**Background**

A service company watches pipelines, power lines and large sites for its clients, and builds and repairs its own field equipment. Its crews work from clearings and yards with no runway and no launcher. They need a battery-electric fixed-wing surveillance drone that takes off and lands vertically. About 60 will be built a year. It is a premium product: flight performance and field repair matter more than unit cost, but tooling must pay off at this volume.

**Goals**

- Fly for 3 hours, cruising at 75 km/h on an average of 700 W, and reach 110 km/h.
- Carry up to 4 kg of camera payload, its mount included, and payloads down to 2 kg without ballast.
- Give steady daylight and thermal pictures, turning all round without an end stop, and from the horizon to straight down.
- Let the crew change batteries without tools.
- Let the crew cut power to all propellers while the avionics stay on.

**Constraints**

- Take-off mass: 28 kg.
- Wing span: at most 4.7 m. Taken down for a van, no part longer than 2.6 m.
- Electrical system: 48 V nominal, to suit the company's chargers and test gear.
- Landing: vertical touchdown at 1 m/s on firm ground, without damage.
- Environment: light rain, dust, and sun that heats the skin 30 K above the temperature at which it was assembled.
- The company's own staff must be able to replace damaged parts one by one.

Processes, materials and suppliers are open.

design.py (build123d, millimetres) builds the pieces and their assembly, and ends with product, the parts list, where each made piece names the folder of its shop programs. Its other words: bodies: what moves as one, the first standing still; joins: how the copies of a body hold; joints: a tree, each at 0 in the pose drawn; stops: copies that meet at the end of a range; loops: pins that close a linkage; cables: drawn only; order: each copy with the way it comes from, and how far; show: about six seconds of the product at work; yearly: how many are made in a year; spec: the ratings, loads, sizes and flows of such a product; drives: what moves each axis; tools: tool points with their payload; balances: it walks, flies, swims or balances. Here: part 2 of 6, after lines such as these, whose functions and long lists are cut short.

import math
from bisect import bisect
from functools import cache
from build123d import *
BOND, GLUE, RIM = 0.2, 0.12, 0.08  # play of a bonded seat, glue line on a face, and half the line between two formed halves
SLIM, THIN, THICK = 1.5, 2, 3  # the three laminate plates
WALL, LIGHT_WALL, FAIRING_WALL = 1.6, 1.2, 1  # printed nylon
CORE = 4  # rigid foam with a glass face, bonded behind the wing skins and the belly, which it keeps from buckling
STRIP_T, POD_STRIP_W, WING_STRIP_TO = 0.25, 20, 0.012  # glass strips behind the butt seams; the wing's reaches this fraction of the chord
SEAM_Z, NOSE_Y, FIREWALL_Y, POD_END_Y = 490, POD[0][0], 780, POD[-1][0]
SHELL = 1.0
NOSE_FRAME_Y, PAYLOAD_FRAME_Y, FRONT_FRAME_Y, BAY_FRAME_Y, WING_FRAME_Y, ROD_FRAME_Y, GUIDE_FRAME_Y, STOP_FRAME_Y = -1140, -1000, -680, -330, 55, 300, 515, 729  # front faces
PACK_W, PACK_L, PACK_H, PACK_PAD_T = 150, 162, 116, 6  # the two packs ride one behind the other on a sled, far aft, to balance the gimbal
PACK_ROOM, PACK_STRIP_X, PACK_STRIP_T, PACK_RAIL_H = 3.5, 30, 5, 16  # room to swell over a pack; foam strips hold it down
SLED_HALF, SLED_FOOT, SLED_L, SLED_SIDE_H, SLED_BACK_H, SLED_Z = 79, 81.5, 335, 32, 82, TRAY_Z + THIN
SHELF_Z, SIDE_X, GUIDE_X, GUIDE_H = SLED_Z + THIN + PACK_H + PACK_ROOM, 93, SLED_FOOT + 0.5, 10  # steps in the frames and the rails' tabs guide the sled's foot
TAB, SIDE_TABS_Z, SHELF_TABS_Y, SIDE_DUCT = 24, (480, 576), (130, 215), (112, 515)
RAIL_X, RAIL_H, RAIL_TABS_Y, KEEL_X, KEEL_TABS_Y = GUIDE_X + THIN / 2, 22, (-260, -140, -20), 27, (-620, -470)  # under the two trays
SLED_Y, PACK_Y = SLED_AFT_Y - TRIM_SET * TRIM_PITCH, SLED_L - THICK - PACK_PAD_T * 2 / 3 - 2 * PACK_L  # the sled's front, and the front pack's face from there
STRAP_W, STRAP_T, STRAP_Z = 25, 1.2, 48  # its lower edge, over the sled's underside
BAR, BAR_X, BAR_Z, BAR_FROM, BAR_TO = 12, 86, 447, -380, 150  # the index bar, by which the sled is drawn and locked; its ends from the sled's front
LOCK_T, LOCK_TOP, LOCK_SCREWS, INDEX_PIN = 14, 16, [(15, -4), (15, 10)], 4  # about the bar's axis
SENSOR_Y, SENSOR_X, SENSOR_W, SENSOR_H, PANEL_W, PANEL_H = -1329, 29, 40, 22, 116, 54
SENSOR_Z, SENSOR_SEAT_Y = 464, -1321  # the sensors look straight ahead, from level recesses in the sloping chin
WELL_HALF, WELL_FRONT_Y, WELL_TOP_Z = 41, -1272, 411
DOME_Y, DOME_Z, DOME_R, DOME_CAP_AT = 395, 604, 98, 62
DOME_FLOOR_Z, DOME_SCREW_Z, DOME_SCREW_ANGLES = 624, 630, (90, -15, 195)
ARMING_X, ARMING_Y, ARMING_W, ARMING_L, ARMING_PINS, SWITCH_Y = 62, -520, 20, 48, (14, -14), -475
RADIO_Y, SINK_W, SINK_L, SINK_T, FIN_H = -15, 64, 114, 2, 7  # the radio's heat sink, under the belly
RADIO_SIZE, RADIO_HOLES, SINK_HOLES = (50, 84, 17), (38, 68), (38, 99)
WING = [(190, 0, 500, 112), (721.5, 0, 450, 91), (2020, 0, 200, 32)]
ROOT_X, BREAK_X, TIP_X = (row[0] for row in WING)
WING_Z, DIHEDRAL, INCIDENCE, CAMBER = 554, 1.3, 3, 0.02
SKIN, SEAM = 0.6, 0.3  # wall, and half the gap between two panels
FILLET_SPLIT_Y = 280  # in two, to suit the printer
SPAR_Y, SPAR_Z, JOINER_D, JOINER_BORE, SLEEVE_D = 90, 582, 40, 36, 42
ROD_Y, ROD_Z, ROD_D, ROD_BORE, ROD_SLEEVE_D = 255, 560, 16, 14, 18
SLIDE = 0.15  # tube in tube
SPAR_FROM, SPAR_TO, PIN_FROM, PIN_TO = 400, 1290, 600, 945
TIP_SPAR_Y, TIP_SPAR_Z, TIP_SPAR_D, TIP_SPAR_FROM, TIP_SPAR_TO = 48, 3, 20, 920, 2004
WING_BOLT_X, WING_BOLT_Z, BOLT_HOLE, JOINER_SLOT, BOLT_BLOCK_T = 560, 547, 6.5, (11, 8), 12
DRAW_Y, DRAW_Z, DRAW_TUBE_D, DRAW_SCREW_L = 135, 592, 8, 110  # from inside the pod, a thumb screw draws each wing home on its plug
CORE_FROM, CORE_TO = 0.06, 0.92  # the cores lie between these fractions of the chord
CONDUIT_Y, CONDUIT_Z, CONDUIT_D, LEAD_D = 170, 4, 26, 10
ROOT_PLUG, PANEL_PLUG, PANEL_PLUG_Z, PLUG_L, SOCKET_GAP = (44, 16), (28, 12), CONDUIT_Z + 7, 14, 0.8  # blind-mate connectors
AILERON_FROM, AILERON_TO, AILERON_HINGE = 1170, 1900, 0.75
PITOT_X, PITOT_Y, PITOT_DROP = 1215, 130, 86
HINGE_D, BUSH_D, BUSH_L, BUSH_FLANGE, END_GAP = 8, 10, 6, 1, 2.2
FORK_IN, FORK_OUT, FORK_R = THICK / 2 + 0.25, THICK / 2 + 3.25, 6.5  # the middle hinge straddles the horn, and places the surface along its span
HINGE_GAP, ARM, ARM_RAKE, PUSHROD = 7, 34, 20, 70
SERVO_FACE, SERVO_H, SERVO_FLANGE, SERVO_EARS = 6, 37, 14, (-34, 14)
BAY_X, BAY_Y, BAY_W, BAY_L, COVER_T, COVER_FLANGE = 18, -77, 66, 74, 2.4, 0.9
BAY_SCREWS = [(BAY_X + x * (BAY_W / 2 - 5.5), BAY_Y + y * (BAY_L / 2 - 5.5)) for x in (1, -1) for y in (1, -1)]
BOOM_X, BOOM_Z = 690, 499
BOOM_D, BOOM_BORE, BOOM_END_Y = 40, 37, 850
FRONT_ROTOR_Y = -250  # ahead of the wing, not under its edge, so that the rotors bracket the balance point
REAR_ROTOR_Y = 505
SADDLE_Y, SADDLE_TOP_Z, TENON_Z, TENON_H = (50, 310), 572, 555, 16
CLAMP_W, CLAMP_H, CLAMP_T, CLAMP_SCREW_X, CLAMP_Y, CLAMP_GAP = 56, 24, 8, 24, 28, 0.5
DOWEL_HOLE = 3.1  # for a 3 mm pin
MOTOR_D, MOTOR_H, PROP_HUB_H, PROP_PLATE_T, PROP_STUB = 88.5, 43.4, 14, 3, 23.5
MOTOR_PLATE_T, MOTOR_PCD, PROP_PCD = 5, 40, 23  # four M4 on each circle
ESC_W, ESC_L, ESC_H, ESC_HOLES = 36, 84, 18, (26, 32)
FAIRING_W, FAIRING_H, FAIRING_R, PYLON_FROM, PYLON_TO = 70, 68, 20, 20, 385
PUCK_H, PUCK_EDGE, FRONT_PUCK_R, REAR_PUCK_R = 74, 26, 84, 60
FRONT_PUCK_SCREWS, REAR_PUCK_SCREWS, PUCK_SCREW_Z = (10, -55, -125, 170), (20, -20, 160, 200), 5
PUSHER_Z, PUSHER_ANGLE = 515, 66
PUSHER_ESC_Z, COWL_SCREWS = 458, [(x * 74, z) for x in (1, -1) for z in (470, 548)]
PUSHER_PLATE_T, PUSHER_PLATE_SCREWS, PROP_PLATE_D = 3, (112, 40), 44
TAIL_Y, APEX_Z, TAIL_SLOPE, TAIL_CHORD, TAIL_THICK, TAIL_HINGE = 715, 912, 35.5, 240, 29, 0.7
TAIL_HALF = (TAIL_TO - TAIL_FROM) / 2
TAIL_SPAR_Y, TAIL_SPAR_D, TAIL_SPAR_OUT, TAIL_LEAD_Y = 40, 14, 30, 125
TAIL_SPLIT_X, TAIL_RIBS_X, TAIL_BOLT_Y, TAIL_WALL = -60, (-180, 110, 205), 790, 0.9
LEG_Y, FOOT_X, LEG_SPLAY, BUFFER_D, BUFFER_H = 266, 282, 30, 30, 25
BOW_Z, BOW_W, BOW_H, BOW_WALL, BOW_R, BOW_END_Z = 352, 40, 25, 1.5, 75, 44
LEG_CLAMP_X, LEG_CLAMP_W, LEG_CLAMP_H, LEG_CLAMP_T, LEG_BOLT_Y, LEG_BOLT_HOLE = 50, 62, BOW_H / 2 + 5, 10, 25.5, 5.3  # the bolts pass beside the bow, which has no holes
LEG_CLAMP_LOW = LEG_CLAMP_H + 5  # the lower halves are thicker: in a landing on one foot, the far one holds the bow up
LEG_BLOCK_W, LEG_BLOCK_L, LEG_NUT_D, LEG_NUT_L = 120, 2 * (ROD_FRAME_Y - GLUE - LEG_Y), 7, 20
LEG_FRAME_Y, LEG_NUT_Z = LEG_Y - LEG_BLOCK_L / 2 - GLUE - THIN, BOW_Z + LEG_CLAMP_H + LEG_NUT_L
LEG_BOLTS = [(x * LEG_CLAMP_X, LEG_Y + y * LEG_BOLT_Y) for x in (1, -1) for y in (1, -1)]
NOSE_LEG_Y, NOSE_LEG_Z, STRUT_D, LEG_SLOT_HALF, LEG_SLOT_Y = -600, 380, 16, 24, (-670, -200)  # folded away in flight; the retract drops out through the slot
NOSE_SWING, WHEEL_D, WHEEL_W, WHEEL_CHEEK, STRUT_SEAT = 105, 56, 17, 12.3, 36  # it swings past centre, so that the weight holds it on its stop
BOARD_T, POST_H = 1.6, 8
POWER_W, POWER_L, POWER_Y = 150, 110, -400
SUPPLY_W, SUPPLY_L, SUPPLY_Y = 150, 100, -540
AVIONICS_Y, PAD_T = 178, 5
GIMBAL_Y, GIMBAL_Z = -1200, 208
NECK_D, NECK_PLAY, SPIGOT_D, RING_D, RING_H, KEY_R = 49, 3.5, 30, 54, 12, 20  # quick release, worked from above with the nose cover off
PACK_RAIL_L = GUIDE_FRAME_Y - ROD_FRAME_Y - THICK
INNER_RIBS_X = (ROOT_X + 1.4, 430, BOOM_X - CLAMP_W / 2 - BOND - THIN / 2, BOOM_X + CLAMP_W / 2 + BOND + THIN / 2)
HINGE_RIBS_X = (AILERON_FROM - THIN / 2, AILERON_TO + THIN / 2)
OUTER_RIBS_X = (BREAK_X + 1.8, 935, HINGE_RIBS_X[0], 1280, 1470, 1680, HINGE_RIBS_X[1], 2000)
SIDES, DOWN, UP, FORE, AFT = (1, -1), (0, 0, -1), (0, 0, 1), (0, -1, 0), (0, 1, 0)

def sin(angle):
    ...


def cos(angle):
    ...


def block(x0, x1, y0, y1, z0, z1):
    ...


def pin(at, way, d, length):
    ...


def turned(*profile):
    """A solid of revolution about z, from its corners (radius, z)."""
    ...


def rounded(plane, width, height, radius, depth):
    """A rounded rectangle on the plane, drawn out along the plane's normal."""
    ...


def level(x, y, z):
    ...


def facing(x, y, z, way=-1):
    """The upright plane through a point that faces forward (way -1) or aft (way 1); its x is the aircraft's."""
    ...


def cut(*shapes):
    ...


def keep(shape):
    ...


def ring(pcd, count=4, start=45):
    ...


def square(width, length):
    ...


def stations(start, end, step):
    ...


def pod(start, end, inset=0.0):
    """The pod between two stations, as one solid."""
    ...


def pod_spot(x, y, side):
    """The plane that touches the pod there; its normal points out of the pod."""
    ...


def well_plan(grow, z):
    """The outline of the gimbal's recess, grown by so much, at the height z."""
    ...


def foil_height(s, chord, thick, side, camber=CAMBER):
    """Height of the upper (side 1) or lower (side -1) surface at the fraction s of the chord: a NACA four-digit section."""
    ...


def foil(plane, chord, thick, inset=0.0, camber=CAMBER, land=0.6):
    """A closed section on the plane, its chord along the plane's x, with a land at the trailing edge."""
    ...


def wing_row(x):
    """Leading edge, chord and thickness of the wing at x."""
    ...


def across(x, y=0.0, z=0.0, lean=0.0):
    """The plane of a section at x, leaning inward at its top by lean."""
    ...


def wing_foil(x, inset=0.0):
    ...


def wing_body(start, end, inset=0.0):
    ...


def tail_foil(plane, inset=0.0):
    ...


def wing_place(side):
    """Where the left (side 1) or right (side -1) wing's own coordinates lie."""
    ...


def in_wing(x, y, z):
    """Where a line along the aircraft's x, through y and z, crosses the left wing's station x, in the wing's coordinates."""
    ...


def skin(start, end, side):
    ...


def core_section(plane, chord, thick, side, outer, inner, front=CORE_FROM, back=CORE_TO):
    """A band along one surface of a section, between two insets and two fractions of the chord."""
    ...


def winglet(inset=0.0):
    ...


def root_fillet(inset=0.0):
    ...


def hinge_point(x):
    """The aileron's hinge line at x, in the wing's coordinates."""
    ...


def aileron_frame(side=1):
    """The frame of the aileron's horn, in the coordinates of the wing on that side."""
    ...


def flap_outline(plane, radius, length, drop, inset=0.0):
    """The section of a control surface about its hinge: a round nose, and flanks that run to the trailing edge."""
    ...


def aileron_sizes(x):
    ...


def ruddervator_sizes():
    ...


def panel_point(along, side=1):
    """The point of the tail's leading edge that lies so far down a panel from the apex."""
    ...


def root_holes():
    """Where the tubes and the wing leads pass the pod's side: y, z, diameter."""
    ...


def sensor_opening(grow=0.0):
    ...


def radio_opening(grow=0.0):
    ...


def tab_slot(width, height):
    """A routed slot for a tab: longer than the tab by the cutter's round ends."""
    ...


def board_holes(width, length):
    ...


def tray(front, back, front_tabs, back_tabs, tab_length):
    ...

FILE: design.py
def make_tray_rail():
    """Carries the sled under the hatch; its tabs stand up through the tray, and guide it. x is the aircraft's y, y = 0 the tray's underside."""
    front, back = BAY_FRAME_Y + THIN + BOND, WING_FRAME_Y - BOND
    with BuildPart() as rail:
        with BuildSketch():
            Polygon((front, 0), (front, -10), (RAIL_TABS_Y[0], -RAIL_H), (RAIL_TABS_Y[-1], -RAIL_H), (back, -10), (back, 0), align=None)
            with Locations(*((y, 0) for y in RAIL_TABS_Y)):
                RectangleRounded(TAB, 2 * GUIDE_H, 3)
        extrude(amount=THIN)
    return rail.part


def make_pack_tray():
    """The sled runs on its two edges."""
    front = BAY_FRAME_Y + THIN
    with BuildPart() as plate:
        with BuildSketch():
            tray(front, STOP_FRAME_Y, (-76, 76), (-40, 40), THIN)
            with Locations((0, front)):
                Rectangle(2 * 76 + TAB, WING_FRAME_Y - 5 - front, align=(Align.CENTER, Align.MIN))
                RectangleRounded(128, 90, 12, mode=Mode.SUBTRACT)
            for start, end in ((-268, -122), (-108, 46), (67, 221), (241, 291), (312, 506), (526, 715)):
                with Locations((0, (start + end) / 2)):
                    RectangleRounded(128, end - start, 18, mode=Mode.SUBTRACT)
            with Locations(*((side * RAIL_X, y) for side in SIDES for y in RAIL_TABS_Y)):
                tab_slot(THIN, TAB)
        extrude(amount=THIN)
    return plate.part


def make_avionics_shelf():
    front, back = WING_FRAME_Y + THICK + BOND, ROD_Y - ROD_SLEEVE_D / 2 - 2
    with BuildPart() as plate:
        with BuildSketch():
            with Locations((0, (front + back) / 2)):
                Rectangle(2 * SIDE_X, back - front)
            with Locations(*((0, y) for y in SHELF_TABS_Y)):
                Rectangle(2 * (SIDE_X + THICK), TAB)
            with Locations((0, 90)):
                RectangleRounded(160, 40, 14, mode=Mode.SUBTRACT)
            with Locations(*((side * 63, AVIONICS_Y) for side in SIDES)):
                RectangleRounded(38, 100, 14, mode=Mode.SUBTRACT)
        extrude(amount=THIN)
    return plate.part


def make_pack_sled():
    """Carries both packs between the hatch and their place. Their strap is threaded through its back. y from its front, z from its underside."""
    back = SLED_L - THICK
    with BuildPart() as sled:
        with BuildSketch() as floor:
            Rectangle(2 * SLED_FOOT, SLED_L, align=(Align.CENTER, Align.MIN))
            chamfer(floor.vertices(), 2.5)  # lead-in between the guides
            with Locations(*((0, PACK_Y + PACK_L * (k + 0.5)) for k in range(2))):
                RectangleRounded(PACK_W - 26, PACK_L - 26, 18, mode=Mode.SUBTRACT)
        extrude(amount=THIN)
        with BuildSketch(Plane.YZ.offset(SLED_HALF - WALL), Plane.YZ.offset(-SLED_HALF)):
            Polygon((3, 0), (SLED_L, 0), (SLED_L, SLED_BACK_H), (back - 12, SLED_BACK_H), (back - 110, SLED_SIDE_H), (3, SLED_SIDE_H), align=None)
        extrude(amount=WALL, dir=(1, 0, 0))
        add(block(-SLED_HALF, SLED_HALF, back, SLED_L, 0, SLED_BACK_H))
        add(block(SLED_HALF - 1, BAR_X - BAR / 2 - GLUE, 3, BAR_TO, THIN, BAR_Z + BAR / 2 - SLED_Z))  # seat of the index bar
        cut(*(rounded(facing(side * (PACK_W / 2 - 0.5), SLED_L, STRAP_Z + STRAP_W / 2), 5, STRAP_W + 2, 1, THICK) for side in SIDES))
        cut(*(rounded(facing(side * 34, SLED_L, 25), 56, 28, 10, THICK) for side in SIDES))
    return sled.part


def make_lock_block():
    """Screwed to the wing frame. The index bar runs in its jaws, and the plunger stands in the upper one. Laid flat: the bar's axis at the origin."""
    with BuildPart() as lock:
        with BuildSketch():
            with Locations((-5, -10)):
                RectangleRounded(26, LOCK_TOP + 10, 1, align=(Align.MIN, Align.MIN))
            with Locations((-BAR / 2, 0)):
                RectangleRounded(2 * BAR + 2 * BOND, BAR + 2 * BOND, 1.6, mode=Mode.SUBTRACT)
        extrude(amount=LOCK_T)
        cut(pin((0, 0, LOCK_T / 2), AFT, 6, LOCK_TOP), *(pin((x, y, 0), UP, 4, LOCK_T) for x, y in LOCK_SCREWS))  # M6, M4
    return lock.part


def make_pack_rail():
    """Between two frames, over the packs; it carries a foam strip."""
    length = PACK_RAIL_L - 2 * GLUE
    with BuildPart() as rail:
        add(rounded(Plane.XY, 22, length, 2, PACK_RAIL_H))
        cut(rounded(Plane.XY.offset(LIGHT_WALL), 22 - 2 * LIGHT_WALL, length - 2 * WALL, 1, PACK_RAIL_H))
    return rail.part


def make_pack_strip():
    """Foam over a pack, squeezed by a third."""
    with BuildPart() as pad:
        with BuildSketch():
            RectangleRounded(20, 110, 3)
        extrude(amount=PACK_STRIP_T)
    return pad.part


def make_pack_pad():
    """Foam on the sled's back, squeezed by a third, which keeps the strap taut."""
    with BuildPart() as pad:
        with BuildSketch():
            RectangleRounded(120, STRAP_W, 3)
        extrude(amount=PACK_PAD_T)
    return pad.part


def make_avionics_pad():
    with BuildPart() as pad:
        with BuildSketch():
            RectangleRounded(44, 90, 4)
        extrude(amount=PAD_T)
    return pad.part


def make_board_post():
    with BuildPart() as post:
        add(turned((0, -THIN), (2.1, -THIN), (2.4, 0.3 - THIN), (2.4, 0), (5, 0), (5, 2), (3.7, 3.3), (3.7, POST_H), (0, POST_H)))
        cut(pin((0, 0, POST_H), DOWN, 2.3, POST_H + 1))
    return post.part


def board(width, length):
    with BuildPart() as plate:
        with BuildSketch():
            RectangleRounded(width, length, 3)
            with Locations(*board_holes(width, length)):
                Circle(1.6, mode=Mode.SUBTRACT)
        extrude(amount=BOARD_T)
    return plate.part


def make_power_board():
    return board(POWER_W, POWER_L)


def make_supply_board():
    return board(SUPPLY_W, SUPPLY_L)


def make_cowl():
    """Its screws are reached from behind."""
    start = FIREWALL_Y + SEAM
    with BuildPart() as cowl:
        add(pod(start, POD_END_Y))
        cut(pod(start, POD_END_Y, WALL))
        for x, z in COWL_SCREWS:
            add(pin((x, start, z), AFT, 9.4, 60) & pod(start, POD_END_Y, 1))
            add(pin((x, FIREWALL_Y, z), AFT, 9, THICK))
            cut(pin((x, FIREWALL_Y, z), AFT, 3.4, THICK), pin((x, FIREWALL_Y + THICK, z), AFT, 6.4, 70))
    return cowl.part


def sensor_frame():
    """The plane of the sensor panel's face."""
    chin = pod_spot(0, SENSOR_Y, -1)
    return chin.offset(2.5)


def make_sensor_panel():
    """Its spigot fills the opening in the chin, and holds the two sensors level."""
    face = sensor_frame()
    with BuildPart() as panel:
        with BuildSketch(face):
            RectangleRounded(PANEL_W, PANEL_H, 16)
        extrude(amount=-7)
        chamfer(panel.faces().sort_by(Axis(face.origin, face.z_dir))[-1].edges(), 1)
        cut(pod(NOSE_Y, -1230, -0.65))
        add(Solid.extrude(sensor_opening(-GLUE), (0, 0, SENSOR_Z + SENSOR_H / 2 + WALL - 300)) & face.offset(-1).location * block(-60, 60, -40, 40, -40, 0))  # spigot
        add(rounded(facing(0, -1340, SENSOR_Z + 9), 14, 2.5, 1, 5.5))  # bar between the recesses
        for side in SIDES:
            seat = facing(side * SENSOR_X, SENSOR_SEAT_Y, SENSOR_Z)
            cut(rounded(seat, SENSOR_W + BOND, SENSOR_H + BOND, 10.1, 40), rounded(seat, SENSOR_W - 2 + BOND, SENSOR_H - 2 + BOND, 9.1, -10))
    return panel.part


def make_sensor_window():
    with BuildPart() as window:
        with BuildSketch():
            RectangleRounded(SENSOR_W - 6.2, SENSOR_H - 6.2, 7)
        extrude(amount=2)
    return window.part


def make_gimbal_well():
    """The dark recess in the chin, with a flange that is bonded inside the shell."""
    room = lambda grow, top: Solid.extrude(well_plan(grow, 320), (0, 0, top - 320))
    with BuildPart() as well:
        add(room(8, WELL_TOP_Z + WALL) & (pod(-1310, -1105, SHELL + 0.35) - pod(-1310, -1105, SHELL + 2.4)))
        add(room(-GLUE, WELL_TOP_Z + WALL) & pod(-1310, -1105, 0.1))
        add(room(1, WELL_TOP_Z + WALL) & pod(-1310, -1105, SHELL + 1.2))
        cut(room(-BOND - WALL, WELL_TOP_Z), pin((0, GIMBAL_Y, 400), UP, NECK_D + 2 * NECK_PLAY, 30))
    return well.part


def make_switch_pad():
    """Holds the arming socket and the safety switch inside the belly."""
    with BuildPart() as pad:
        with BuildSketch(level(ARMING_X, (ARMING_Y + SWITCH_Y) / 2 - 8, 330)):
            RectangleRounded(ARMING_W + 12, 94, 8)
        extrude(amount=20)
        keep(pod(-600, -400, SHELL + GLUE))
        cut(rounded(level(ARMING_X, ARMING_Y, 320), ARMING_W + BOND, ARMING_L + BOND, 2, 40), pin((ARMING_X, SWITCH_Y, 320), UP, 17, 28), pin((ARMING_X, SWITCH_Y, 320), UP, 7.2, 40))
    return pad.part


def sink_frame():
    """The plane that the radio's heat sink lies on, under the belly."""
    return pod_spot(0, RADIO_Y, -1).offset(2)


def make_radio_frame():
    """Bonded in the belly; the radio comes out through it on its heat sink."""
    face = sink_frame()
    with BuildPart() as frame:
        add(rounded(face, SINK_W + 4, SINK_L + 6, 6, -5))
        cut(pod(-150, 100, -0.2))
        add(Solid.extrude(radio_opening(-GLUE), (0, 0, 100)) & face.location * block(-60, 60, -80, 80, -9, -1))  # spigot
        add([face * pin((x, y, -1), DOWN, 7, 8) for x, y in square(*SINK_HOLES)])
        cut(rounded(face, RADIO_SIZE[0] + 2, RADIO_SIZE[1] + 4, 3, -10), *(face * pin((x, y, 0), DOWN, 2.3, 9) for x, y in square(*SINK_HOLES)))
    return frame.part


def dome_screws():
    """The places of the dome's screws, on their spot faces."""
    reach = math.sqrt(DOME_R ** 2 - (DOME_SCREW_Z + 3 - DOME_Z) ** 2) - 0.1
    return [Plane((reach * cos(a), DOME_Y + reach * sin(a), DOME_SCREW_Z), z_dir=(cos(a), sin(a), 0)) for a in DOME_SCREW_ANGLES]


def ball(radius):
    return Pos(0, DOME_Y, DOME_Z) * Rot(-90, 0, 0) * Rot(0, 0, 90) * Solid.make_sphere(radius)


def dome_shell():
    return ball(DOME_R) - ball(DOME_R - WALL)


def make_dome():
    seam = DOME_Y - DOME_CAP_AT
    with BuildPart() as dome:
        add(dome_shell() & block(-110, 110, seam + 0.6, 520, 590, 720))
        add((ball(DOME_R - WALL - GLUE) - ball(DOME_R - 2 * WALL)) & block(-110, 110, seam - 5, seam + 6, DOME_SCREW_Z + 8, 720))
        add((ball(DOME_R - 0.8) - ball(DOME_R - WALL - 0.8)) & block(-110, 110, seam + 0.8, seam + 5.5, DOME_SCREW_Z + 8.5, 720))
        cut(pod(250, 530, -0.5), block(-110, 110, 250, 530, 500, 598))
        for plane in dome_screws():
            cut(pin(plane.origin, plane.z_dir, 6, 4), pin(plane.origin + plane.z_dir, -plane.z_dir, 2.5, 6))
    return dome.part


def make_dome_cap():
    with BuildPart() as cap:
        add(dome_shell() & block(-110, 110, 280, DOME_Y - DOME_CAP_AT - 0.6, 590, 720))
        cut(pod(250, 530, -0.5), block(-110, 110, 250, 530, 500, 598))
    return cap.part


def make_dome_base():
    """Bonded to the deck; the dome is screwed to its three ears."""
    with BuildPart() as base:
        add(pin((0, DOME_Y, 596), UP, 80, DOME_FLOOR_Z - 596))
        cut(pin((0, DOME_Y, 590), UP, 74, DOME_FLOOR_Z - THICK - 590))
        for plane in dome_screws():
            foot = Plane((0, DOME_Y, 0), plane.z_dir, UP)
            add(foot * block(38, DOME_R, -4, 4, 596, DOME_FLOOR_Z - 1))
            add(foot * block(80, DOME_R, -5, 5, 596, DOME_SCREW_Z + 4))
        keep(ball(DOME_R - WALL - BOND))
        cut(pod(250, 530, -GLUE), pin((0, DOME_Y, 590), UP, 30, 40))
        cut(*(pin(plane.origin, -plane.z_dir, 1.75, 10) for plane in dome_screws()))
    return base.part


def seat_for(plug):
    """Width, height and corner radius of the hole that a connector is bonded in."""
    return plug[0] + BOND, plug[1] + BOND, 4


def root_fairing(front):
    """The front one slides on both of the pod's sleeves, which so place the wing's socket."""
    lead = Plane(wing_place(1) * Pos(ROOT_X, CONDUIT_Y, CONDUIT_Z) * Plane.YZ.location)
    with BuildPart() as fairing:
        add(root_fillet())
        cut(root_fillet(FAIRING_WALL + 0.1) - pod(-100, 556, -WALL), root_fillet(9))  # hollow, but for a flange on the pod
        add(block(60, 220, FILLET_SPLIT_Y - WALL, FILLET_SPLIT_Y + WALL, 440, 680) & root_fillet(0.6))  # end wall
        keep(block(60, 220, *((-80, FILLET_SPLIT_Y - SEAM) if front else (FILLET_SPLIT_Y + SEAM, 540)), 440, 680))
        cut(pod(-100, 556, -0.16))
        if front:
            cut(rounded(lead, *seat_for(ROOT_PLUG), -8), *(pin((60, y, z), (1, 0, 0), d, 160) for y, z, d in root_holes()[:3]))
    return fairing.part


def mirrored(part):
    with BuildPart() as other:
        add(part)
        mirror(about=Plane.YZ, mode=Mode.REPLACE)
    return other.part


@cache
def make_left_front_fillet():
    return root_fairing(True)


@cache
def make_left_rear_fillet():
    return root_fairing(False)


def make_right_front_fillet():
    return mirrored(make_left_front_fillet())


def make_right_rear_fillet():
    return mirrored(make_left_rear_fillet())


def pusher_place():
    """On the rear face of the motor's plate, z aft."""
    return facing(0, FIREWALL_Y + PUSHER_PLATE_T, PUSHER_Z, 1).location


def make_spinner():
    """Bonded round the plate that clamps the propeller, so that the screws bear on metal; z = 0 is the plate's underside."""
    with BuildPart() as spinner:
        with BuildSketch(Plane.XZ):
            with BuildLine():
                ThreePointArc((27, 0), (20, 26), (3, 44))
                Polyline((3, 44), (0, 44), (0, 0), (27, 0))
            make_face()
        revolve()
        seat = (PROP_PLATE_D + BOND) / 2
        cut(turned((0, 0), (seat, 0), (seat, PROP_PLATE_T), (18, PROP_PLATE_T), (18, 5), (24.5, 5), (18.5, 25), (4, 40), (0, 40)))
        cut(*(pin((x, y, 0), UP, 8, 50) for x, y in ring(PROP_PCD)))
    return spinner.part


# ---------------------------------------------------------------- legs

def bow_corner():
    """Half the distance between the points where the legs' axes meet the bow's level."""
    return FOOT_X - (BOW_Z - BOW_END_Z) * math.tan(math.radians(LEG_SPLAY))


def make_leg_bow():
    with BuildPart() as bow:
        with BuildLine(facing(0, LEG_Y, 0)) as path:
            FilletPolyline((FOOT_X, BOW_END_Z), (bow_corner(), BOW_Z), (-bow_corner(), BOW_Z), (-FOOT_X, BOW_END_Z), radius=BOW_R)
        with BuildSketch(Plane((FOOT_X, LEG_Y, BOW_END_Z), AFT, (-sin(LEG_SPLAY), 0, cos(LEG_SPLAY)))):
            RectangleRounded(BOW_W, BOW_H, 3)
            RectangleRounded(BOW_W - 2 * BOW_WALL, BOW_H - 2 * BOW_WALL, 3 - BOW_WALL, mode=Mode.SUBTRACT)
        sweep(path=path.wire())
    return bow.part


def make_leg_clamp(height=LEG_CLAMP_H):
    """Half a clamp round the bow, laid flat: the bow's axis at the origin."""
    with BuildPart() as clamp:
        with BuildSketch():
            with Locations((0, (height + CLAMP_GAP) / 2)):
                RectangleRounded(LEG_CLAMP_W, height - CLAMP_GAP, 1)
            RectangleRounded(BOW_W + 0.1, BOW_H, 2.5, mode=Mode.SUBTRACT)
        extrude(amount=LEG_CLAMP_T)
        cut(*(pin((side * LEG_BOLT_Y, 0, LEG_CLAMP_T / 2), AFT, LEG_BOLT_HOLE, height + 1) for side in SIDES))
    return clamp.part


def make_lower_leg_clamp():
    return make_leg_clamp(LEG_CLAMP_LOW)


def make_foot():
    """The left one as it stands, on its rubber buffer."""
    socket = Plane((0, 0, BOW_END_Z), AFT, (-sin(LEG_SPLAY), 0, cos(LEG_SPLAY)))
    with BuildPart() as foot:
        with BuildSketch(level(1, 0, BUFFER_H)):
            RectangleRounded(BUFFER_D + 2, BOW_W + 4, 8)
        extrude(amount=BOW_END_Z - BUFFER_H + 3)
        add(rounded(socket.offset(-4), BOW_W + 5, BOW_H + 5, 5, 22))
        cut(rounded(socket, BOW_W + BOND, BOW_H + BOND, 3.1, 40), pin((1, 0, BUFFER_H), UP, 7, 12))
        cut(*(rounded(level(0, side * 12.5, BUFFER_H + 4), 16, 9, 3, 22) for side in SIDES))
    return foot.part


def make_leg_pad():
    """Between the upper clamps and the belly."""
    with BuildPart() as pad:
        with BuildSketch(level(0, LEG_Y, BOW_Z + LEG_CLAMP_H)):
            RectangleRounded(2 * LEG_CLAMP_X + 16, LEG_CLAMP_W + 2, 4)
            RectangleRounded(2 * LEG_CLAMP_X - 16, LEG_CLAMP_W + 2 - 2 * WALL, 4, mode=Mode.SUBTRACT)
        extrude(amount=16)
        cut(pod(150, 400, -0.15), *(pin((x, y, 350), UP, LEG_NUT_D + BOND, 50) for x, y in LEG_BOLTS))
    return pad.part


def make_leg_block():
    """Leads the landing load from the belly into the leg frame and the rod frame. The sleeve nuts reach through it to the clamps, so that the bolts tighten on metal only."""
    with BuildPart() as filler:
        with BuildSketch(level(0, LEG_Y, 360)):
            RectangleRounded(LEG_BLOCK_W, LEG_BLOCK_L, 2)
            RectangleRounded(2 * LEG_CLAMP_X - 20, LEG_BLOCK_L - 2 * THICK, 6, mode=Mode.SUBTRACT)
        extrude(amount=LEG_NUT_Z - 360)
        add([block(-LEG_CLAMP_X + 9, LEG_CLAMP_X - 9, *sorted(LEG_Y + way * (LEG_BLOCK_L / 2 - inward) for inward in (0, THICK)), LEG_NUT_Z, LEG_NUT_Z + 7) for way in SIDES])
        keep(pod(150, 400, SHELL + GLUE))
        cut(*(pin((x, y, 350), UP, LEG_NUT_D + BOND, 50) for x, y in LEG_BOLTS))
    return filler.part


def make_nose_foot():
    """The wheel's fork: its axle along x through the origin, its strut along z."""
    inside, crown = WHEEL_W / 2 + 0.3, WHEEL_D / 2 + 3
    with BuildPart() as foot:
        with BuildSketch(Plane.XZ):
            Polygon((0, crown), (inside, crown), (inside, -8), (WHEEL_CHEEK, -8), (WHEEL_CHEEK, 8), (15, crown), (15, crown + 4), (9, crown + 11), (0, crown + 11), align=None)
            mirror(about=Plane.YZ)
        extrude(amount=12, both=True)
        with BuildSketch(Plane.YZ):
            Circle(8)
            Polygon((8, 0), (12, crown), (12, crown + 11), (-12, crown + 11), (-12, crown), (-8, 0), align=None)
        extrude(amount=16, both=True, mode=Mode.INTERSECT)
        add(turned((0, crown + 4), (11.5, crown + 4), (10.5, STRUT_SEAT + 28), (0, STRUT_SEAT + 28)))
        cut(turned((0, STRUT_SEAT), (STRUT_D / 2 + 0.1, STRUT_SEAT), (STRUT_D / 2 + 0.1, STRUT_SEAT + 27.5), (STRUT_D / 2 + 0.6, STRUT_SEAT + 28), (0, STRUT_SEAT + 28)), pin((-20, 0, 0), (1, 0, 0), 4.2, 40))
    return foot.part


# ---------------------------------------------------------------- wing (the left one, in its own coordinates)

INNER_SPAN, OUTER_SPAN = (ROOT_X, BREAK_X - SEAM), (BREAK_X + SEAM, TIP_X)


def aileron_cutout():
    """The face under the outer skins that is routed away for the aileron."""
    a, b = (hinge_point(x) - Vector(0, HINGE_GAP) for x in (AILERON_FROM, AILERON_TO))
    face = Face(Wire.make_polygon([(a.X, a.Y, -80), (b.X, b.Y, -80), (b.X, b.Y + 90, -80), (a.X, a.Y + 130, -80)]))
    return face.fillet_2d(2, face.vertices())


def bay_opening(frame, grow=0.0):
    """The opening of a servo's bay, as a solid that reaches through the lower skin."""
    return frame.location * rounded(level(BAY_X, BAY_Y, -50), BAY_W + 2 * grow, BAY_L + 2 * grow, max(6 + grow, 2), 48)


def flat_opening(x, y, width, length, radius):
    return rounded(level(x, y, -80), width, length, radius, 1).faces().sort_by(Axis.Z)[0]


def inner_openings():
    """Slots for the boom's saddles and leads, and the way to the wing bolt."""
    under = lambda x, y, z: Plane(wing_place(1)).to_local_coords(Vector(x, y, z))
    saddles, bolt = [under(BOOM_X, y, 531) for y in SADDLE_Y], under(WING_BOLT_X, SPAR_Y, 523)
    return [*(flat_opening(BOOM_X, p.Y, CLAMP_W + 3, CLAMP_T + 4, 2) for p in saddles), flat_opening(BOOM_X, CONDUIT_Y + 10, 28, 90, 12), flat_opening(bolt.X, bolt.Y, 13, 13, 6)]


def outer_openings(side):
    if side > 0:
        return [aileron_cutout()]
    corners = aileron_frame().location * Pos(BAY_X, BAY_Y, -20)
    return [aileron_cutout(), Pos(corners.position.X, corners.position.Y) * Rot(0, 0, corners.orientation.Z) * flat_opening(0, 0, BAY_W + 1, BAY_L + 1, 6.5), flat_opening(PITOT_X, PITOT_Y, 9, 9, 4)]


def wing_skin(span, side, openings):
    with BuildPart() as panel:
        add(skin(*span, side))
        if openings:
            cut(*(Solid.extrude(face, (0, 0, 160 if side > 0 else 90)) for face in openings))
    return panel.part


@cache
def make_left_inner_top_skin():
    return wing_skin(INNER_SPAN, 1, [])


@cache
def make_left_inner_bottom_skin():
    return wing_skin(INNER_SPAN, -1, inner_openings())


@cache
def make_left_outer_top_skin():
    return wing_skin(OUTER_SPAN, 1, outer_openings(1))


def make_left_outer_bottom_skin():
    return wing_skin(OUTER_SPAN, -1, outer_openings(-1))


def make_right_inner_top_skin():
    return mirrored(make_left_inner_top_skin())


def make_right_inner_bottom_skin():
    return mirrored(make_left_inner_bottom_skin())


def make_right_outer_top_skin():
    return mirrored(make_left_outer_top_skin())


def make_right_outer_bottom_skin():
    """It has no hole for a pitot."""
    return mirrored(wing_skin(OUTER_SPAN, -1, outer_openings(-1)[:2]))


WEB_AT, SERVO_LEAD = 22, (-45, 2)  # the aileron's web and the servo's lead, from the hinge


INNER_CORE, OUTER_CORE = (INNER_RIBS_X[0] + 1.5, INNER_RIBS_X[-1] - 1.5), (OUTER_RIBS_X[0] + 1.5, OUTER_RIBS_X[-1] - 1.5)  # between a panel's end ribs


def core_back(x):
    """Where a core ends ahead of the aileron's web."""
    return hinge_point(x).Y - WEB_AT - 3


RIB_RIM, RIB_POST, RIB_BAY = 7, 7, 70
RIB_PLUGS = {INNER_RIBS_X[0]: (CONDUIT_Z, ROOT_PLUG), INNER_RIBS_X[-1]: (PANEL_PLUG_Z, PANEL_PLUG), OUTER_RIBS_X[0]: (PANEL_PLUG_Z, PANEL_PLUG)}


def rib_holes(x):
    """The round holes of the rib at x: y, z, diameter."""
    inner, holes = x < BREAK_X, []
    if x < SPAR_TO:
        holes.append((*tuple(in_wing(x, SPAR_Y, SPAR_Z))[1:], (SLEEVE_D if inner else JOINER_BORE - SLIDE) + 0.25))
    if x < PIN_TO:
        holes.append((*tuple(in_wing(x, ROD_Y, ROD_Z))[1:], (ROD_SLEEVE_D if inner else ROD_BORE - SLIDE) + 0.25))
    if x == INNER_RIBS_X[0]:
        holes.append((*tuple(in_wing(x, DRAW_Y, DRAW_Z))[1:], 4.5))
    if x > TIP_SPAR_FROM:
        holes.append((TIP_SPAR_Y, TIP_SPAR_Z, TIP_SPAR_D + BOND))
    if x in HINGE_RIBS_X:
        holes.append((*tuple(hinge_point(x))[1:], BUSH_D + 0.6))
    if x == OUTER_RIBS_X[4]:
        holes.append((*tuple(hinge_point(x) + (0, *SERVO_LEAD))[1:], LEAD_D))
    if x > SPAR_TO:
        holes.append((TIP_SPAR_Y + 30, TIP_SPAR_Z, LEAD_D))
    elif x not in RIB_PLUGS:
        holes.append((CONDUIT_Y, CONDUIT_Z, CONDUIT_D))
    return holes

def rib(x):
    """The rib whose middle plane lies at x, laid flat: x along the chord."""
    edge, chord, thick = wing_row(x + THIN / 2)
    short = HINGE_RIBS_X[0] < x < HINGE_RIBS_X[1]
    end = hinge_point(x + THIN / 2).Y - (WEB_AT + SLIM / 2) / aileron_frame().x_dir.X - GLUE if short else edge + 0.93 * chord
    holes, cored = rib_holes(x), any(start < x < stop for start, stop in (INNER_CORE, OUTER_CORE))
    taken = [(edge, 12), (min(end, edge + 0.85 * chord), 2), *((y, d / 2) for y, _, d in holes)]
    if x in RIB_PLUGS:
        taken.append((CONDUIT_Y, RIB_PLUGS[x][1][0] / 2))
    if x in INNER_RIBS_X[2:]:
        taken += [(y, CLAMP_T) for y in SADDLE_Y]
    taken.sort()
    corner = lambda y, side: (round(y), round(foil_height((y - edge) / chord, chord, thick, side) - side * (SKIN + (CORE if cored else 2) + RIB_RIM)))
    with BuildPart() as plate:
        with BuildSketch():
            add(Face(foil(Plane((edge, 0, 0)), chord, thick, SKIN + GLUE)))
            with Locations((end, 0)):
                Rectangle(200, 200, align=(Align.MIN, Align.CENTER), mode=Mode.SUBTRACT)
            nose = Face.make_rect(2 * (WING_STRIP_TO * chord + 3), thick, level(edge, 0, 0))
            cut(nose - Face(foil(Plane((edge, 0, 0)), chord, thick, SKIN + STRIP_T + 2 * GLUE)))  # room for the seam's strip
            if cored:  # room for the cores, which run through
                back = (core_back(x) + 2 - edge) / chord if x in HINGE_RIBS_X else (end + 3 - edge) / chord
                cut(*(Face(core_section(Plane((edge, 0, 0)), chord, thick, side, -1, SKIN + CORE + 2 * GLUE, CORE_FROM - 2 / chord, back)) for side in SIDES))
            for y, z, d in holes:
                with Locations((y, z)):
                    Circle(d / 2, mode=Mode.SUBTRACT)
            for (a, behind), (b, ahead) in zip(taken, taken[1:]):  # lightening windows, wherever there is room
                start, room = a + behind + RIB_POST, b - ahead - a - behind - RIB_POST
                count = math.ceil(room / RIB_BAY) if room > 32 else 0
                for k in range(count):
                    front, back = start + room * k / count, start + room * (k + 1) / count - RIB_POST
                    corners = [corner(front, 1), corner(front, -1), corner(back, -1), corner(back, 1)]
                    if min(corners[0][1] - corners[1][1], corners[3][1] - corners[2][1]) > 9:
                        window = Face(Wire.make_polygon(corners))
                        add(window.fillet_2d(5, window.vertices()), mode=Mode.SUBTRACT)
            if x in RIB_PLUGS:
                with Locations((CONDUIT_Y, RIB_PLUGS[x][0])):
                    RectangleRounded(*seat_for(RIB_PLUGS[x][1]), mode=Mode.SUBTRACT)
            if x in INNER_RIBS_X[2:]:
                with Locations(*(Pos(*tuple(in_wing(x, y, TENON_Z))[1:]) * Rot(0, 0, INCIDENCE) for y in SADDLE_Y)):
                    tab_slot(CLAMP_T, TENON_H)
        extrude(amount=THIN)
    return plate.part


def make_root_rib():
    return rib(INNER_RIBS_X[0])


def make_inner_rib():
    return rib(INNER_RIBS_X[1])


def make_inboard_boom_rib():
    return rib(INNER_RIBS_X[2])


def make_outboard_boom_rib():
    return rib(INNER_RIBS_X[3])


def make_break_rib():
    return rib(OUTER_RIBS_X[0])


def make_pin_rib():
    return rib(OUTER_RIBS_X[1])


def make_inboard_hinge_rib():
    return rib(OUTER_RIBS_X[2])


def make_spar_end_rib():
    return rib(OUTER_RIBS_X[3])


def make_middle_rib():
    return rib(OUTER_RIBS_X[4])


def make_servo_rib():
    return rib(OUTER_RIBS_X[5])


def make_outboard_hinge_rib():
    return rib(OUTER_RIBS_X[6])


def make_tip_rib():
    return rib(OUTER_RIBS_X[7])


def hinge_reach():
    """From the aileron's horn to each of its hinge ribs."""
    return (hinge_point(AILERON_TO) - hinge_point(AILERON_FROM)).length / 2


def make_aileron_web():
    """Shuts the wing ahead of the aileron. Laid flat: x along the hinge, y up."""
    frame = aileron_frame()
    skew = WEB_AT * frame.x_dir.Y / frame.x_dir.X

    def height(along, side):
        at = frame.from_local_coords((along, SLIM / 2 - WEB_AT, 0))
        edge, chord, thick = wing_row(at.X)
        return foil_height((at.Y - edge) / chord, chord, thick, side) - side * (SKIN + GLUE + 0.03) - at.Z

    steps = stations(-hinge_reach() - skew + 0.4, hinge_reach() - skew - 0.4, 190)
    with BuildPart() as web:
        with BuildSketch():
            Polygon(*((s, height(s, -1)) for s in steps), *((s, height(s, 1)) for s in steps[::-1]), align=None)
        extrude(amount=SLIM)
    return web.part


def hinge_fork(reach):
    """The middle hinge of a control surface, in the frame of its horn: two eyes on a foot that lies so far ahead."""
    with BuildPart() as fork:
        with BuildSketch(Plane.YZ.offset(FORK_IN), Plane.YZ.offset(-FORK_OUT)):
            Circle(FORK_R)
            Polygon((0, -FORK_R), (0, FORK_R), (-reach, 12), (-reach, -12), align=None)
            Circle(HINGE_D / 2 + 0.15, mode=Mode.SUBTRACT)
        extrude(amount=FORK_OUT - FORK_IN, dir=(1, 0, 0))
        add(rounded(facing(0, -reach, 0, 1), 30, 28, 3, WALL))
    return fork.part


def make_aileron_fork():
    """Bonded to the web with the hinge tube in place, which lines it up."""
    return hinge_fork(WEB_AT - SLIM / 2 - GLUE)


def fork_room(grow):
    """The notch in a control surface's nose for the middle hinge."""
    return block(-FORK_OUT - 0.6 - grow, FORK_OUT + 0.6 + grow, -40, FORK_R + 2 + grow, -40, 40)


def aileron_body(start, end, inset):
    return Solid.make_loft([flap_outline(across(*hinge_point(x)), *aileron_sizes(x), inset) for x in (start, end)], ruled=True)


def aileron(way):
    """The inboard (way -1) or outboard (way 1) length of the aileron."""
    frame, start, end = aileron_frame().location, AILERON_FROM + END_GAP + 3, AILERON_TO - END_GAP - 3
    beyond = lambda gap: frame * block(*sorted((way * gap, way * 500)), -100, 200, -50, 50)
    with BuildPart() as flap:
        add(aileron_body(start, end, 0) & beyond(THICK / 2 + BOND / 2))
        cut((aileron_body(start + WALL, end - WALL, 1) & beyond(THICK / 2 + WALL)) - frame * fork_room(WALL))
        reach = hinge_reach() - 1 - BUSH_FLANGE - END_GAP
        add([frame * pin((way * x, 0, 0), (way, 0, 0), HINGE_D + 5, 12) for x in (reach - 12, FORK_OUT)])
        cut(frame * pin((0, 0, 0), (way, 0, 0), HINGE_D + BOND, 500), frame * fork_room(0))
        cut(frame * pin((way * (reach - 20), 18, -0.8), (way, 0, 0), 6, 40), frame * pin((0, 22, -1), (way, 0, 0), 8, 10))  # powder holes
    return flap.part


@cache
def make_left_inboard_aileron():
    return aileron(-1)


@cache
def make_left_outboard_aileron():
    return aileron(1)


def make_right_inboard_aileron():
    return mirrored(make_left_inboard_aileron())


def make_right_outboard_aileron():
    return mirrored(make_left_outboard_aileron())


HORN_END = (ARM * sin(ARM_RAKE), -ARM * cos(ARM_RAKE))


def horn(radius, length, drop):
    """The plate between the two lengths of a control surface, laid flat: x aft from the hinge."""
    with BuildPart() as plate:
        with BuildSketch():
            add(Face(flap_outline(Plane.XY, radius, length, drop, 0.3)))
            with Locations((length - 12, 0)):
                Rectangle(40, 40, align=(Align.MIN, Align.CENTER), mode=Mode.SUBTRACT)
            y, z = HORN_END
            Polygon((y - 5 * cos(ARM_RAKE), z - 5 * sin(ARM_RAKE)), (y + 5, z), (y + 10, -2), (-5 * cos(ARM_RAKE), -5 * sin(ARM_RAKE)), align=None)
            with Locations(HORN_END):
                Circle(5)
                Circle(1.55, mode=Mode.SUBTRACT)
            Circle((HINGE_D + BOND) / 2, mode=Mode.SUBTRACT)
        extrude(amount=THICK)
    return plate.part


def make_aileron_horn():
    return horn(*aileron_sizes((AILERON_FROM + AILERON_TO) / 2))


def make_ruddervator_horn():
    return horn(*ruddervator_sizes())


def wing_bay(inset):
    """The wing round the aileron's servo, in the frame of the horn."""
    return aileron_frame().location.inverse() * wing_body(1450, 1620, inset)


def tail_bay(inset):
    return Solid.extrude(Face(tail_foil(across(-60, -TAIL_HINGE * TAIL_CHORD), inset)), (160, 0, 0))


@cache
def bay_seats(bay):
    """Where the cover's screws bear, in the frame of the horn."""
    return [(x, y, round(min(p.Z for p, _ in bay(0).find_intersection_points(Axis((x, y, -60), UP))) - 0.45, 2)) for x, y in BAY_SCREWS]


def servo_frame(bay, inset=SKIN + GLUE):
    """Lies inside the lower skin; the cover is screwed to it."""
    with BuildPart() as frame:
        add(bay_opening(Plane.XY, 6))
        cut(bay_opening(Plane.XY, -3.5), bay(3))
        add([pin((x, y, z), UP, 7.5, 8) for x, y, z in bay_seats(bay)])
        keep(bay(inset))
        cut(bay_opening(Plane.XY, 0.5) - bay(COVER_FLANGE - 0.03))  # rebate for the cover
        cut(*(pin((x, y, z), UP, 1.75, 9) for x, y, z in bay_seats(bay)))
    return frame.part


def servo_cover(bay):
    """Lies flush in the skin, and carries the servo on two posts."""
    with BuildPart() as cover:
        add(bay_opening(Plane.XY))
        cut(bay(COVER_FLANGE))
        add(bay_opening(Plane.XY, -4) - [pin((x, y, -50), UP, 8.5, 50) for x, y in BAY_SCREWS] - bay(COVER_T))
        add([block(SERVO_FLANGE + 2.5, SERVO_FLANGE + 11.5, ear - PUSHROD - 3.5, ear - PUSHROD + 3.5, -30, 5) for ear in SERVO_EARS])
        keep(bay(0))
        add([pin((x, y, z), UP, 5.5, 0.9) for x, y, z in bay_seats(bay)])
        cut(*(pin((x, y, z), UP, 2.5, 4) for x, y, z in bay_seats(bay)), *(pin((SERVO_FLANGE, ear - PUSHROD, 0), (1, 0, 0), 2.3, 14) for ear in SERVO_EARS))
        cut(rounded(level(0, 8 - PUSHROD, -40), 5, 32, 2, 40))
    return cover.part


@cache
def make_left_servo_frame():
    return servo_frame(wing_bay)


@cache
def make_left_servo_cover():
    return servo_cover(wing_bay)


def make_right_servo_frame():
    return mirrored(make_left_servo_frame())


def make_right_servo_cover():
    return mirrored(make_left_servo_cover())


NAV_LIGHT = (2044, -3, 1)


@cache
def make_left_winglet():
    start = OUTER_RIBS_X[-1] + 8
    x, y, z = NAV_LIGHT
    with BuildPart() as tip:
        add(winglet())
        cut(winglet(LIGHT_WALL))
        add(Solid.extrude(Face(wing_foil(TIP_X, SKIN + GLUE)), (start - TIP_X, 0, 0)) + Solid.extrude(Face(wing_foil(TIP_X, SKIN + GLUE)), (3, 0, 0)))
        cut(block(start, TIP_X + SEAM, 0.88 * WING[-1][2], 220, -20, 20), Solid.extrude(Face(Pos(6, 0, 0) * wing_foil(TIP_X, SKIN + GLUE + LIGHT_WALL)), (-30, 0, 0)))
        add(pin((x, y + 7, z), AFT, 12, 12))
        cut(pin((x, y - 5, z), AFT, 8.2, 26))
    return tip.part


def make_right_winglet():
    return mirrored(make_left_winglet())


PITOT_NOSE = (PITOT_X, PITOT_Y - 130, -PITOT_DROP)


def pitot_path():
    return Edge.make_bezier((PITOT_X, PITOT_Y, -15), (PITOT_X, PITOT_Y, -PITOT_DROP), (PITOT_X, PITOT_Y, -PITOT_DROP), PITOT_NOSE)


def make_pitot_mast():
    path, sections = pitot_path(), []
    for t, deep, wide in ((0, 20, 8), (0.2, 19, 8), (0.4, 16, 8), (0.6, 12, 7.5), (0.8, 9, 6.5), (1, 6, 5.5)):
        way = path % t
        sections.append(Wire([Edge.make_ellipse(deep, wide, Plane(path @ t, way.cross(Vector(1, 0, 0)), way))]))
    with BuildPart() as mast:
        add(Solid.make_loft(sections))
        cut(wing_body(PITOT_X - 40, PITOT_X + 40, -GLUE))
        cut(Solid.sweep(Face(Wire.make_circle(3, Plane(path @ 0, z_dir=path % 0))), path), pin(Vector(PITOT_NOSE) + (0, 16, 0), FORE, 8.2, 20))
    return mast.part


def make_bolt_block():
    """Bonded under the spar's sleeve. The wing bolt draws the outer spar, the joiner and the sleeve tight on it. Laid flat: the sleeve's axis at the origin."""
    drop = SPAR_Z - WING_BOLT_Z
    with BuildPart() as saddle:
        with BuildSketch():
            Polygon((-6, -drop), (6, -drop), (15, -20), (15, -12), (-15, -12), (-15, -20), align=None)
            Circle(SLEEVE_D / 2 + 0.03, mode=Mode.SUBTRACT)
        extrude(amount=BOLT_BLOCK_T)
        cut(pin((0, 0, BOLT_BLOCK_T / 2), FORE, BOLT_HOLE, drop))
    return saddle.part


# ---------------------------------------------------------------- booms

def make_clamp():
    """Half a tube clamp, laid flat: the tube's axis at the origin. A pin in its crown finds a hole of the boom, which sets its station and its cant."""
    with BuildPart() as clamp:
        with BuildSketch():
            with Locations((0, (CLAMP_H + CLAMP_GAP) / 2)):
                RectangleRounded(CLAMP_W, CLAMP_H - CLAMP_GAP, 1)
            Circle(BOOM_D / 2, mode=Mode.SUBTRACT)
        extrude(amount=CLAMP_T)
        cut(*(pin((side * CLAMP_SCREW_X, 0, CLAMP_T / 2), AFT, 3.4, CLAMP_H + 1) for side in SIDES), pin((0, 0, CLAMP_T / 2), AFT, DOWEL_HOLE, CLAMP_H + 1))
    return clamp.part


SADDLE_THREAD, SADDLE_DRILL = 14, 17


def make_saddle():
    """Keyed and bonded between the two boom ribs, which lean with the dihedral. Laid flat: the boom's axis at the origin."""
    lean = lambda z: BOOM_X / cos(DIHEDRAL) - BOOM_X - (BOOM_Z + z - WING_Z) * math.tan(math.radians(DIHEDRAL))
    low, high, top, half = TENON_Z - TENON_H / 2 - BOOM_Z, TENON_Z + TENON_H / 2 - BOOM_Z, SADDLE_TOP_Z - BOOM_Z, CLAMP_W / 2
    edge = [(half, CLAMP_GAP), (half, low), (half + THIN, low), (half + THIN, high), (half, high), (half, top)]
    with BuildPart() as saddle:
        with BuildSketch():
            Polygon(*((u + lean(z), z) for u, z in edge), *((lean(z) - u, z) for u, z in edge[::-1]), align=None)
            Circle(BOOM_D / 2, mode=Mode.SUBTRACT)
            with Locations((0, 47)):
                RectangleRounded(42, 38, 8, mode=Mode.SUBTRACT)
            with Locations(*((side * (half + 1.1) + lean(z), z + way * 1.1) for side in SIDES for z, way in ((low, -1), (high, 1)))):
                Circle(1.6, mode=Mode.SUBTRACT)  # reliefs at the tenons
        extrude(amount=CLAMP_T)
        for side in SIDES:
            cut(Pos(side * CLAMP_SCREW_X, CLAMP_GAP, CLAMP_T / 2) * Rot(-90, 0, 0) * tapped(3, 2.5, SADDLE_THREAD, SADDLE_DRILL))
    return saddle.part


def tapped(d, core, thread, depth):
    """A blind tapped hole along z, with its drill's point."""
    return turned((0, -1), (d / 2, -1), (d / 2, thread), (core / 2, thread), (core / 2, depth - 0.3 * core), (0, depth))


def clamp_screws():
    return square(2 * CLAMP_SCREW_X, 2 * CLAMP_Y)


def make_motor_plate():
    with BuildPart() as plate:
        with BuildSketch():
            RectangleRounded(CLAMP_W + 2, 2 * CLAMP_Y + 10, 5)
            Circle(11, mode=Mode.SUBTRACT)
            with Locations(*((side * (CLAMP_W / 2 + 3), 0) for side in SIDES)):
                RectangleRounded(20, 34, 8, mode=Mode.SUBTRACT)
            with Locations(*((0, side * (CLAMP_Y + 6)) for side in SIDES)):
                RectangleRounded(30, 20, 8, mode=Mode.SUBTRACT)
            with Locations(*ring(MOTOR_PCD)):
                Circle(2.25, mode=Mode.SUBTRACT)
            with Locations(*clamp_screws()):
                Circle(1.5, mode=Mode.SUBTRACT)  # M3
        extrude(amount=MOTOR_PLATE_T)
    return plate.part


def make_controller_plate():
    with BuildPart() as plate:
        with BuildSketch():
            RectangleRounded(CLAMP_W + 2, 2 * CLAMP_Y + 10, 5)
            with Locations(*clamp_screws(), *square(*ESC_HOLES)):
                Circle(1.7, mode=Mode.SUBTRACT)
            Circle(10, mode=Mode.SUBTRACT)
        extrude(amount=THIN)
    return plate.part


def make_propeller_plate():
    with BuildPart() as plate:
        with BuildSketch():
            Circle(PROP_PLATE_D / 2)
            Circle(3.25, mode=Mode.SUBTRACT)
            with Locations(*ring(PROP_PCD)):
                Circle(2.25, mode=Mode.SUBTRACT)
        extrude(amount=PROP_PLATE_T)
    return plate.part


def puck_body(radius, start, end, inset):
    """A motor's fairing about the boom's axis: a round puck on a bar that runs from start to end. The rear one's bar tapers to the tube."""
    with BuildPart() as body:
        Cylinder(radius - inset, PUCK_H - 2 * inset)
        fillet(body.edges().filter_by(GeomType.CIRCLE), PUCK_EDGE - inset)
        size = (FAIRING_W - 2 * inset, FAIRING_H - 2 * inset, FAIRING_R - inset)
        if start < 0:
            add(rounded(facing(0, start + inset, 0, 1), *size, -start))
            with BuildSketch(facing(0, 20, 0, 1)):
                RectangleRounded(*size)
            with BuildSketch(facing(0, end - inset, 0, 1)):
                RectangleRounded(46 - 2 * inset, 46 - 2 * inset, 22 - inset)
            loft()
        else:
            add(rounded(facing(0, 0, 0, 1), *size, end - inset))
    return body.part


def puck_screws(radius, angles):
    return [Plane(((radius - 0.2) * cos(a), (radius - 0.2) * sin(a), PUCK_SCREW_Z), z_dir=(cos(a), sin(a), 0)) for a in angles]


def puck_half(radius, start, end, angles, side):
    with BuildPart() as half:
        add(puck_body(radius, start, end, 0))
        cut(puck_body(radius, start, end, FAIRING_WALL))
        cradles = (start + 8, end - 60) if start < 0 else (radius + 10, end - 10)
        if side < 0:
            add([block(-40, 40, y - 1.5, y + 1.5, -40, 0) & puck_body(radius, start, end, 0.5) for y in cradles])
        keep(block(-100, 100, -300, 300, *sorted((side * RIM, side * 50))))
        cut(pin((0, start - 1 if start < 0 else 0, 0), AFT, BOOM_D + (BOND if side < 0 else 0.6), 500))
        if side > 0:
            if not start:
                add([rounded(level(way * (radius + 2.7), 0, 1), 7, 10, 2, 10) for way in SIDES])  # grip lugs
            cut(rounded(level(0, 0, 15), ESC_W + 12, ESC_L + 5, 4, 30))
            for plane in puck_screws(radius, angles):
                cut(pin(plane.origin, plane.z_dir, 5, 2), pin(plane.origin, -plane.z_dir, 2.5, 3))
        else:
            cut(pin((0, 0, -15), DOWN, MOTOR_D + 17, 30))
            inner = radius - FAIRING_WALL
            for angle in angles:  # ears for the top's screws
                add(Rot(0, 0, angle) * Solid.revolve(Face(Wire.make_polygon([(r, 0, z) for r, z in ((inner + 0.5, -9), (inner + 0.5, -1), (inner - 0.15, -1), (inner - 0.15, 9), (inner - 6, 9), (inner - 6, -2))])), 10, Axis.Z).rotate(Axis.Z, -5))
            cut(*(pin(plane.origin, -plane.z_dir, 1.75, 10) for plane in puck_screws(radius, angles)))
    return half.part


FRONT_PUCK = (FRONT_PUCK_R, 0, PYLON_FROM - SEAM - FRONT_ROTOR_Y, FRONT_PUCK_SCREWS)
REAR_PUCK = (REAR_PUCK_R, PYLON_TO + SEAM - REAR_ROTOR_Y, 150, REAR_PUCK_SCREWS)


def make_front_pod_top():
    return puck_half(*FRONT_PUCK, 1)


def make_front_pod_bottom():
    return puck_half(*FRONT_PUCK, -1)


def make_rear_pod_top():
    return puck_half(*REAR_PUCK, 1)


def make_rear_pod_bottom():
    return puck_half(*REAR_PUCK, -1)


def make_boom_bung():
    """Holds the tail lead's plug in the boom's end."""
    with BuildPart() as bung:
        with BuildSketch():
            Circle((BOOM_BORE - BOND) / 2)
            RectangleRounded(*seat_for(PANEL_PLUG), mode=Mode.SUBTRACT)
        extrude(amount=6)
    return bung.part


def make_pylon():
    """The trough under the wing that covers the saddles; its rim follows the wing's underside. About the boom's axis."""
    x = BOOM_X - FAIRING_W / 2
    edge, chord, thick = wing_row(x)
    rim = [(wing_place(1) * Pos(x, edge + y, foil_height(y / chord, chord, thick, -1))).position for y in stations(8, PYLON_TO + 20, 22)]
    with BuildPart() as pylon:
        add(rounded(facing(0, PYLON_FROM, 20, 1), FAIRING_W, FAIRING_H + 40, FAIRING_R, PYLON_TO - PYLON_FROM))
        cut(rounded(facing(0, PYLON_FROM, 20, 1), FAIRING_W - 2 * FAIRING_WALL, FAIRING_H + 40 - 2 * FAIRING_WALL, FAIRING_R - FAIRING_WALL, PYLON_TO - PYLON_FROM))
        add([rounded(facing(0, y, 0, 1), FAIRING_W - 1, FAIRING_H - 1, FAIRING_R, 3) & block(-40, 40, 0, 400, -40, 0) for y in (PYLON_FROM + 8, CONDUIT_Y, PYLON_TO - 11)])
        cut(pin((0, 0, 0), AFT, BOOM_D + BOND, 400), block(-40, 40, 0, 400, FAIRING_H / 2, 80))
        with BuildSketch(Plane.YZ):
            with BuildLine():
                line = Spline(*((p.Y, p.Z - BOOM_Z - 0.8) for p in rim))
                Polyline(line @ 1, (rim[-1].Y, 90), (rim[0].Y, 90), line @ 0)
            make_face()
        extrude(amount=FAIRING_W, both=True, mode=Mode.SUBTRACT)
        cut(*(pin((side * CLAMP_SCREW_X, y, 0), DOWN, 6.5, 40) for side in SIDES for y in SADDLE_Y))  # for the key
    return pylon.part


# ---------------------------------------------------------------- tail (a panel in its own coordinates; both panels are alike)

TAIL_HINGE_Y = TAIL_HINGE * TAIL_CHORD
TAIL_WEB_Y = TAIL_HINGE_Y - 13


def tail_shell(start, end):
    """A length of the fixed tail: skin, rear web and ribs in one, on the spar. It ends in two lips over the ruddervator's nose."""
    length = lambda x0, x1, inset: Solid.extrude(Face(tail_foil(across(x0), inset)), (x1 - x0, 0, 0))
    with BuildPart() as shell:
        add(length(start, end, 0))
        cut(block(-400, 400, TAIL_HINGE_Y - HINGE_GAP, 300, -30, 30), length(start, end, WALL + 0.4) & block(-400, 400, TAIL_WEB_Y, 300, -30, 30))
        walls = [start + LIGHT_WALL / 2, *(x for x in TAIL_RIBS_X if start < x < end), end - LIGHT_WALL / 2]
        cut(*(length(a + LIGHT_WALL / 2, b - LIGHT_WALL / 2, TAIL_WALL) & block(-400, 400, 0, TAIL_WEB_Y - TAIL_WALL, -30, 30) for a, b in zip(walls, walls[1:])))
        with BuildSketch(across(start)):
            with Locations((TAIL_SPAR_Y, 0)):
                Circle((TAIL_SPAR_D + BOND) / 2)
            with Locations((82, 0)):
                SlotOverall(50, 14)
            with Locations((TAIL_LEAD_Y, 0)):
                Circle(LEAD_D / 2)
        extrude(amount=end - start, mode=Mode.SUBTRACT)
    return shell.part


def make_short_tail_shell():
    return tail_shell(-TAIL_HALF, TAIL_SPLIT_X - RIM / 2)


def make_long_tail_shell():
    """With the servo's bay and the ruddervator's middle hinge."""
    with BuildPart() as shell:
        add(tail_shell(TAIL_SPLIT_X + RIM / 2, TAIL_HALF))
        cut(bay_opening(level(0, TAIL_HINGE_Y, 0), 0.5))
        add(Pos(0, TAIL_HINGE_Y) * servo_frame(tail_bay, TAIL_WALL / 2))
        add(Pos(0, TAIL_HINGE_Y) * (hinge_fork(TAIL_HINGE_Y - TAIL_WEB_Y + TAIL_WALL / 2) & tail_bay(TAIL_WALL / 2)))
    return shell.part


def make_ruddervator():
    """Half of one: along x from its horn, about its hinge."""
    start, end = THICK / 2 + BOND / 2, TAIL_HALF - BUSH_FLANGE - END_GAP
    with BuildPart() as flap:
        add(Solid.extrude(Face(flap_outline(across(start), *ruddervator_sizes())), (end - start, 0, 0)))
        cut(Solid.extrude(Face(flap_outline(across(start + WALL), *ruddervator_sizes(), 1)), (end - start - 2 * WALL, 0, 0)) - fork_room(WALL))
        add([pin((x, 0, 0), (1, 0, 0), HINGE_D + 5, 12) for x in (FORK_OUT, end - 12)])
        cut(pin((0, 0, 0), (1, 0, 0), HINGE_D + BOND, 400), pin((0, 18, 0), (1, 0, 0), 7, 400), fork_room(0))
    return flap.part


def panel_end(along, way):
    """The plane of a fitting's face toward the left panel, so far down from the apex; its normal points down the panel, away from the apex."""
    return across(*panel_point(along + way * BOND / 2), -TAIL_SLOPE)


def fitting_sockets(face, way):
    """Seats in a fitting's face for the panel's spar and the ruddervator's bush, and a hole for the servo's lead."""
    into, at = face.z_dir * way, lambda y: face.from_local_coords((y, 0, 0))
    add([pin(at(TAIL_SPAR_Y) + into * 0.5, into, TAIL_SPAR_D + 4, TAIL_SPAR_OUT), pin(at(TAIL_HINGE_Y) + into * 0.5, into, BUSH_D + 4, BUSH_L + 3)])
    cut(pin(at(TAIL_SPAR_Y), into, TAIL_SPAR_D + BOND, TAIL_SPAR_OUT + 1), pin(at(TAIL_HINGE_Y), into, BUSH_D + 0.1, BUSH_L + 4), pin(at(TAIL_LEAD_Y), into, LEAD_D, 5))
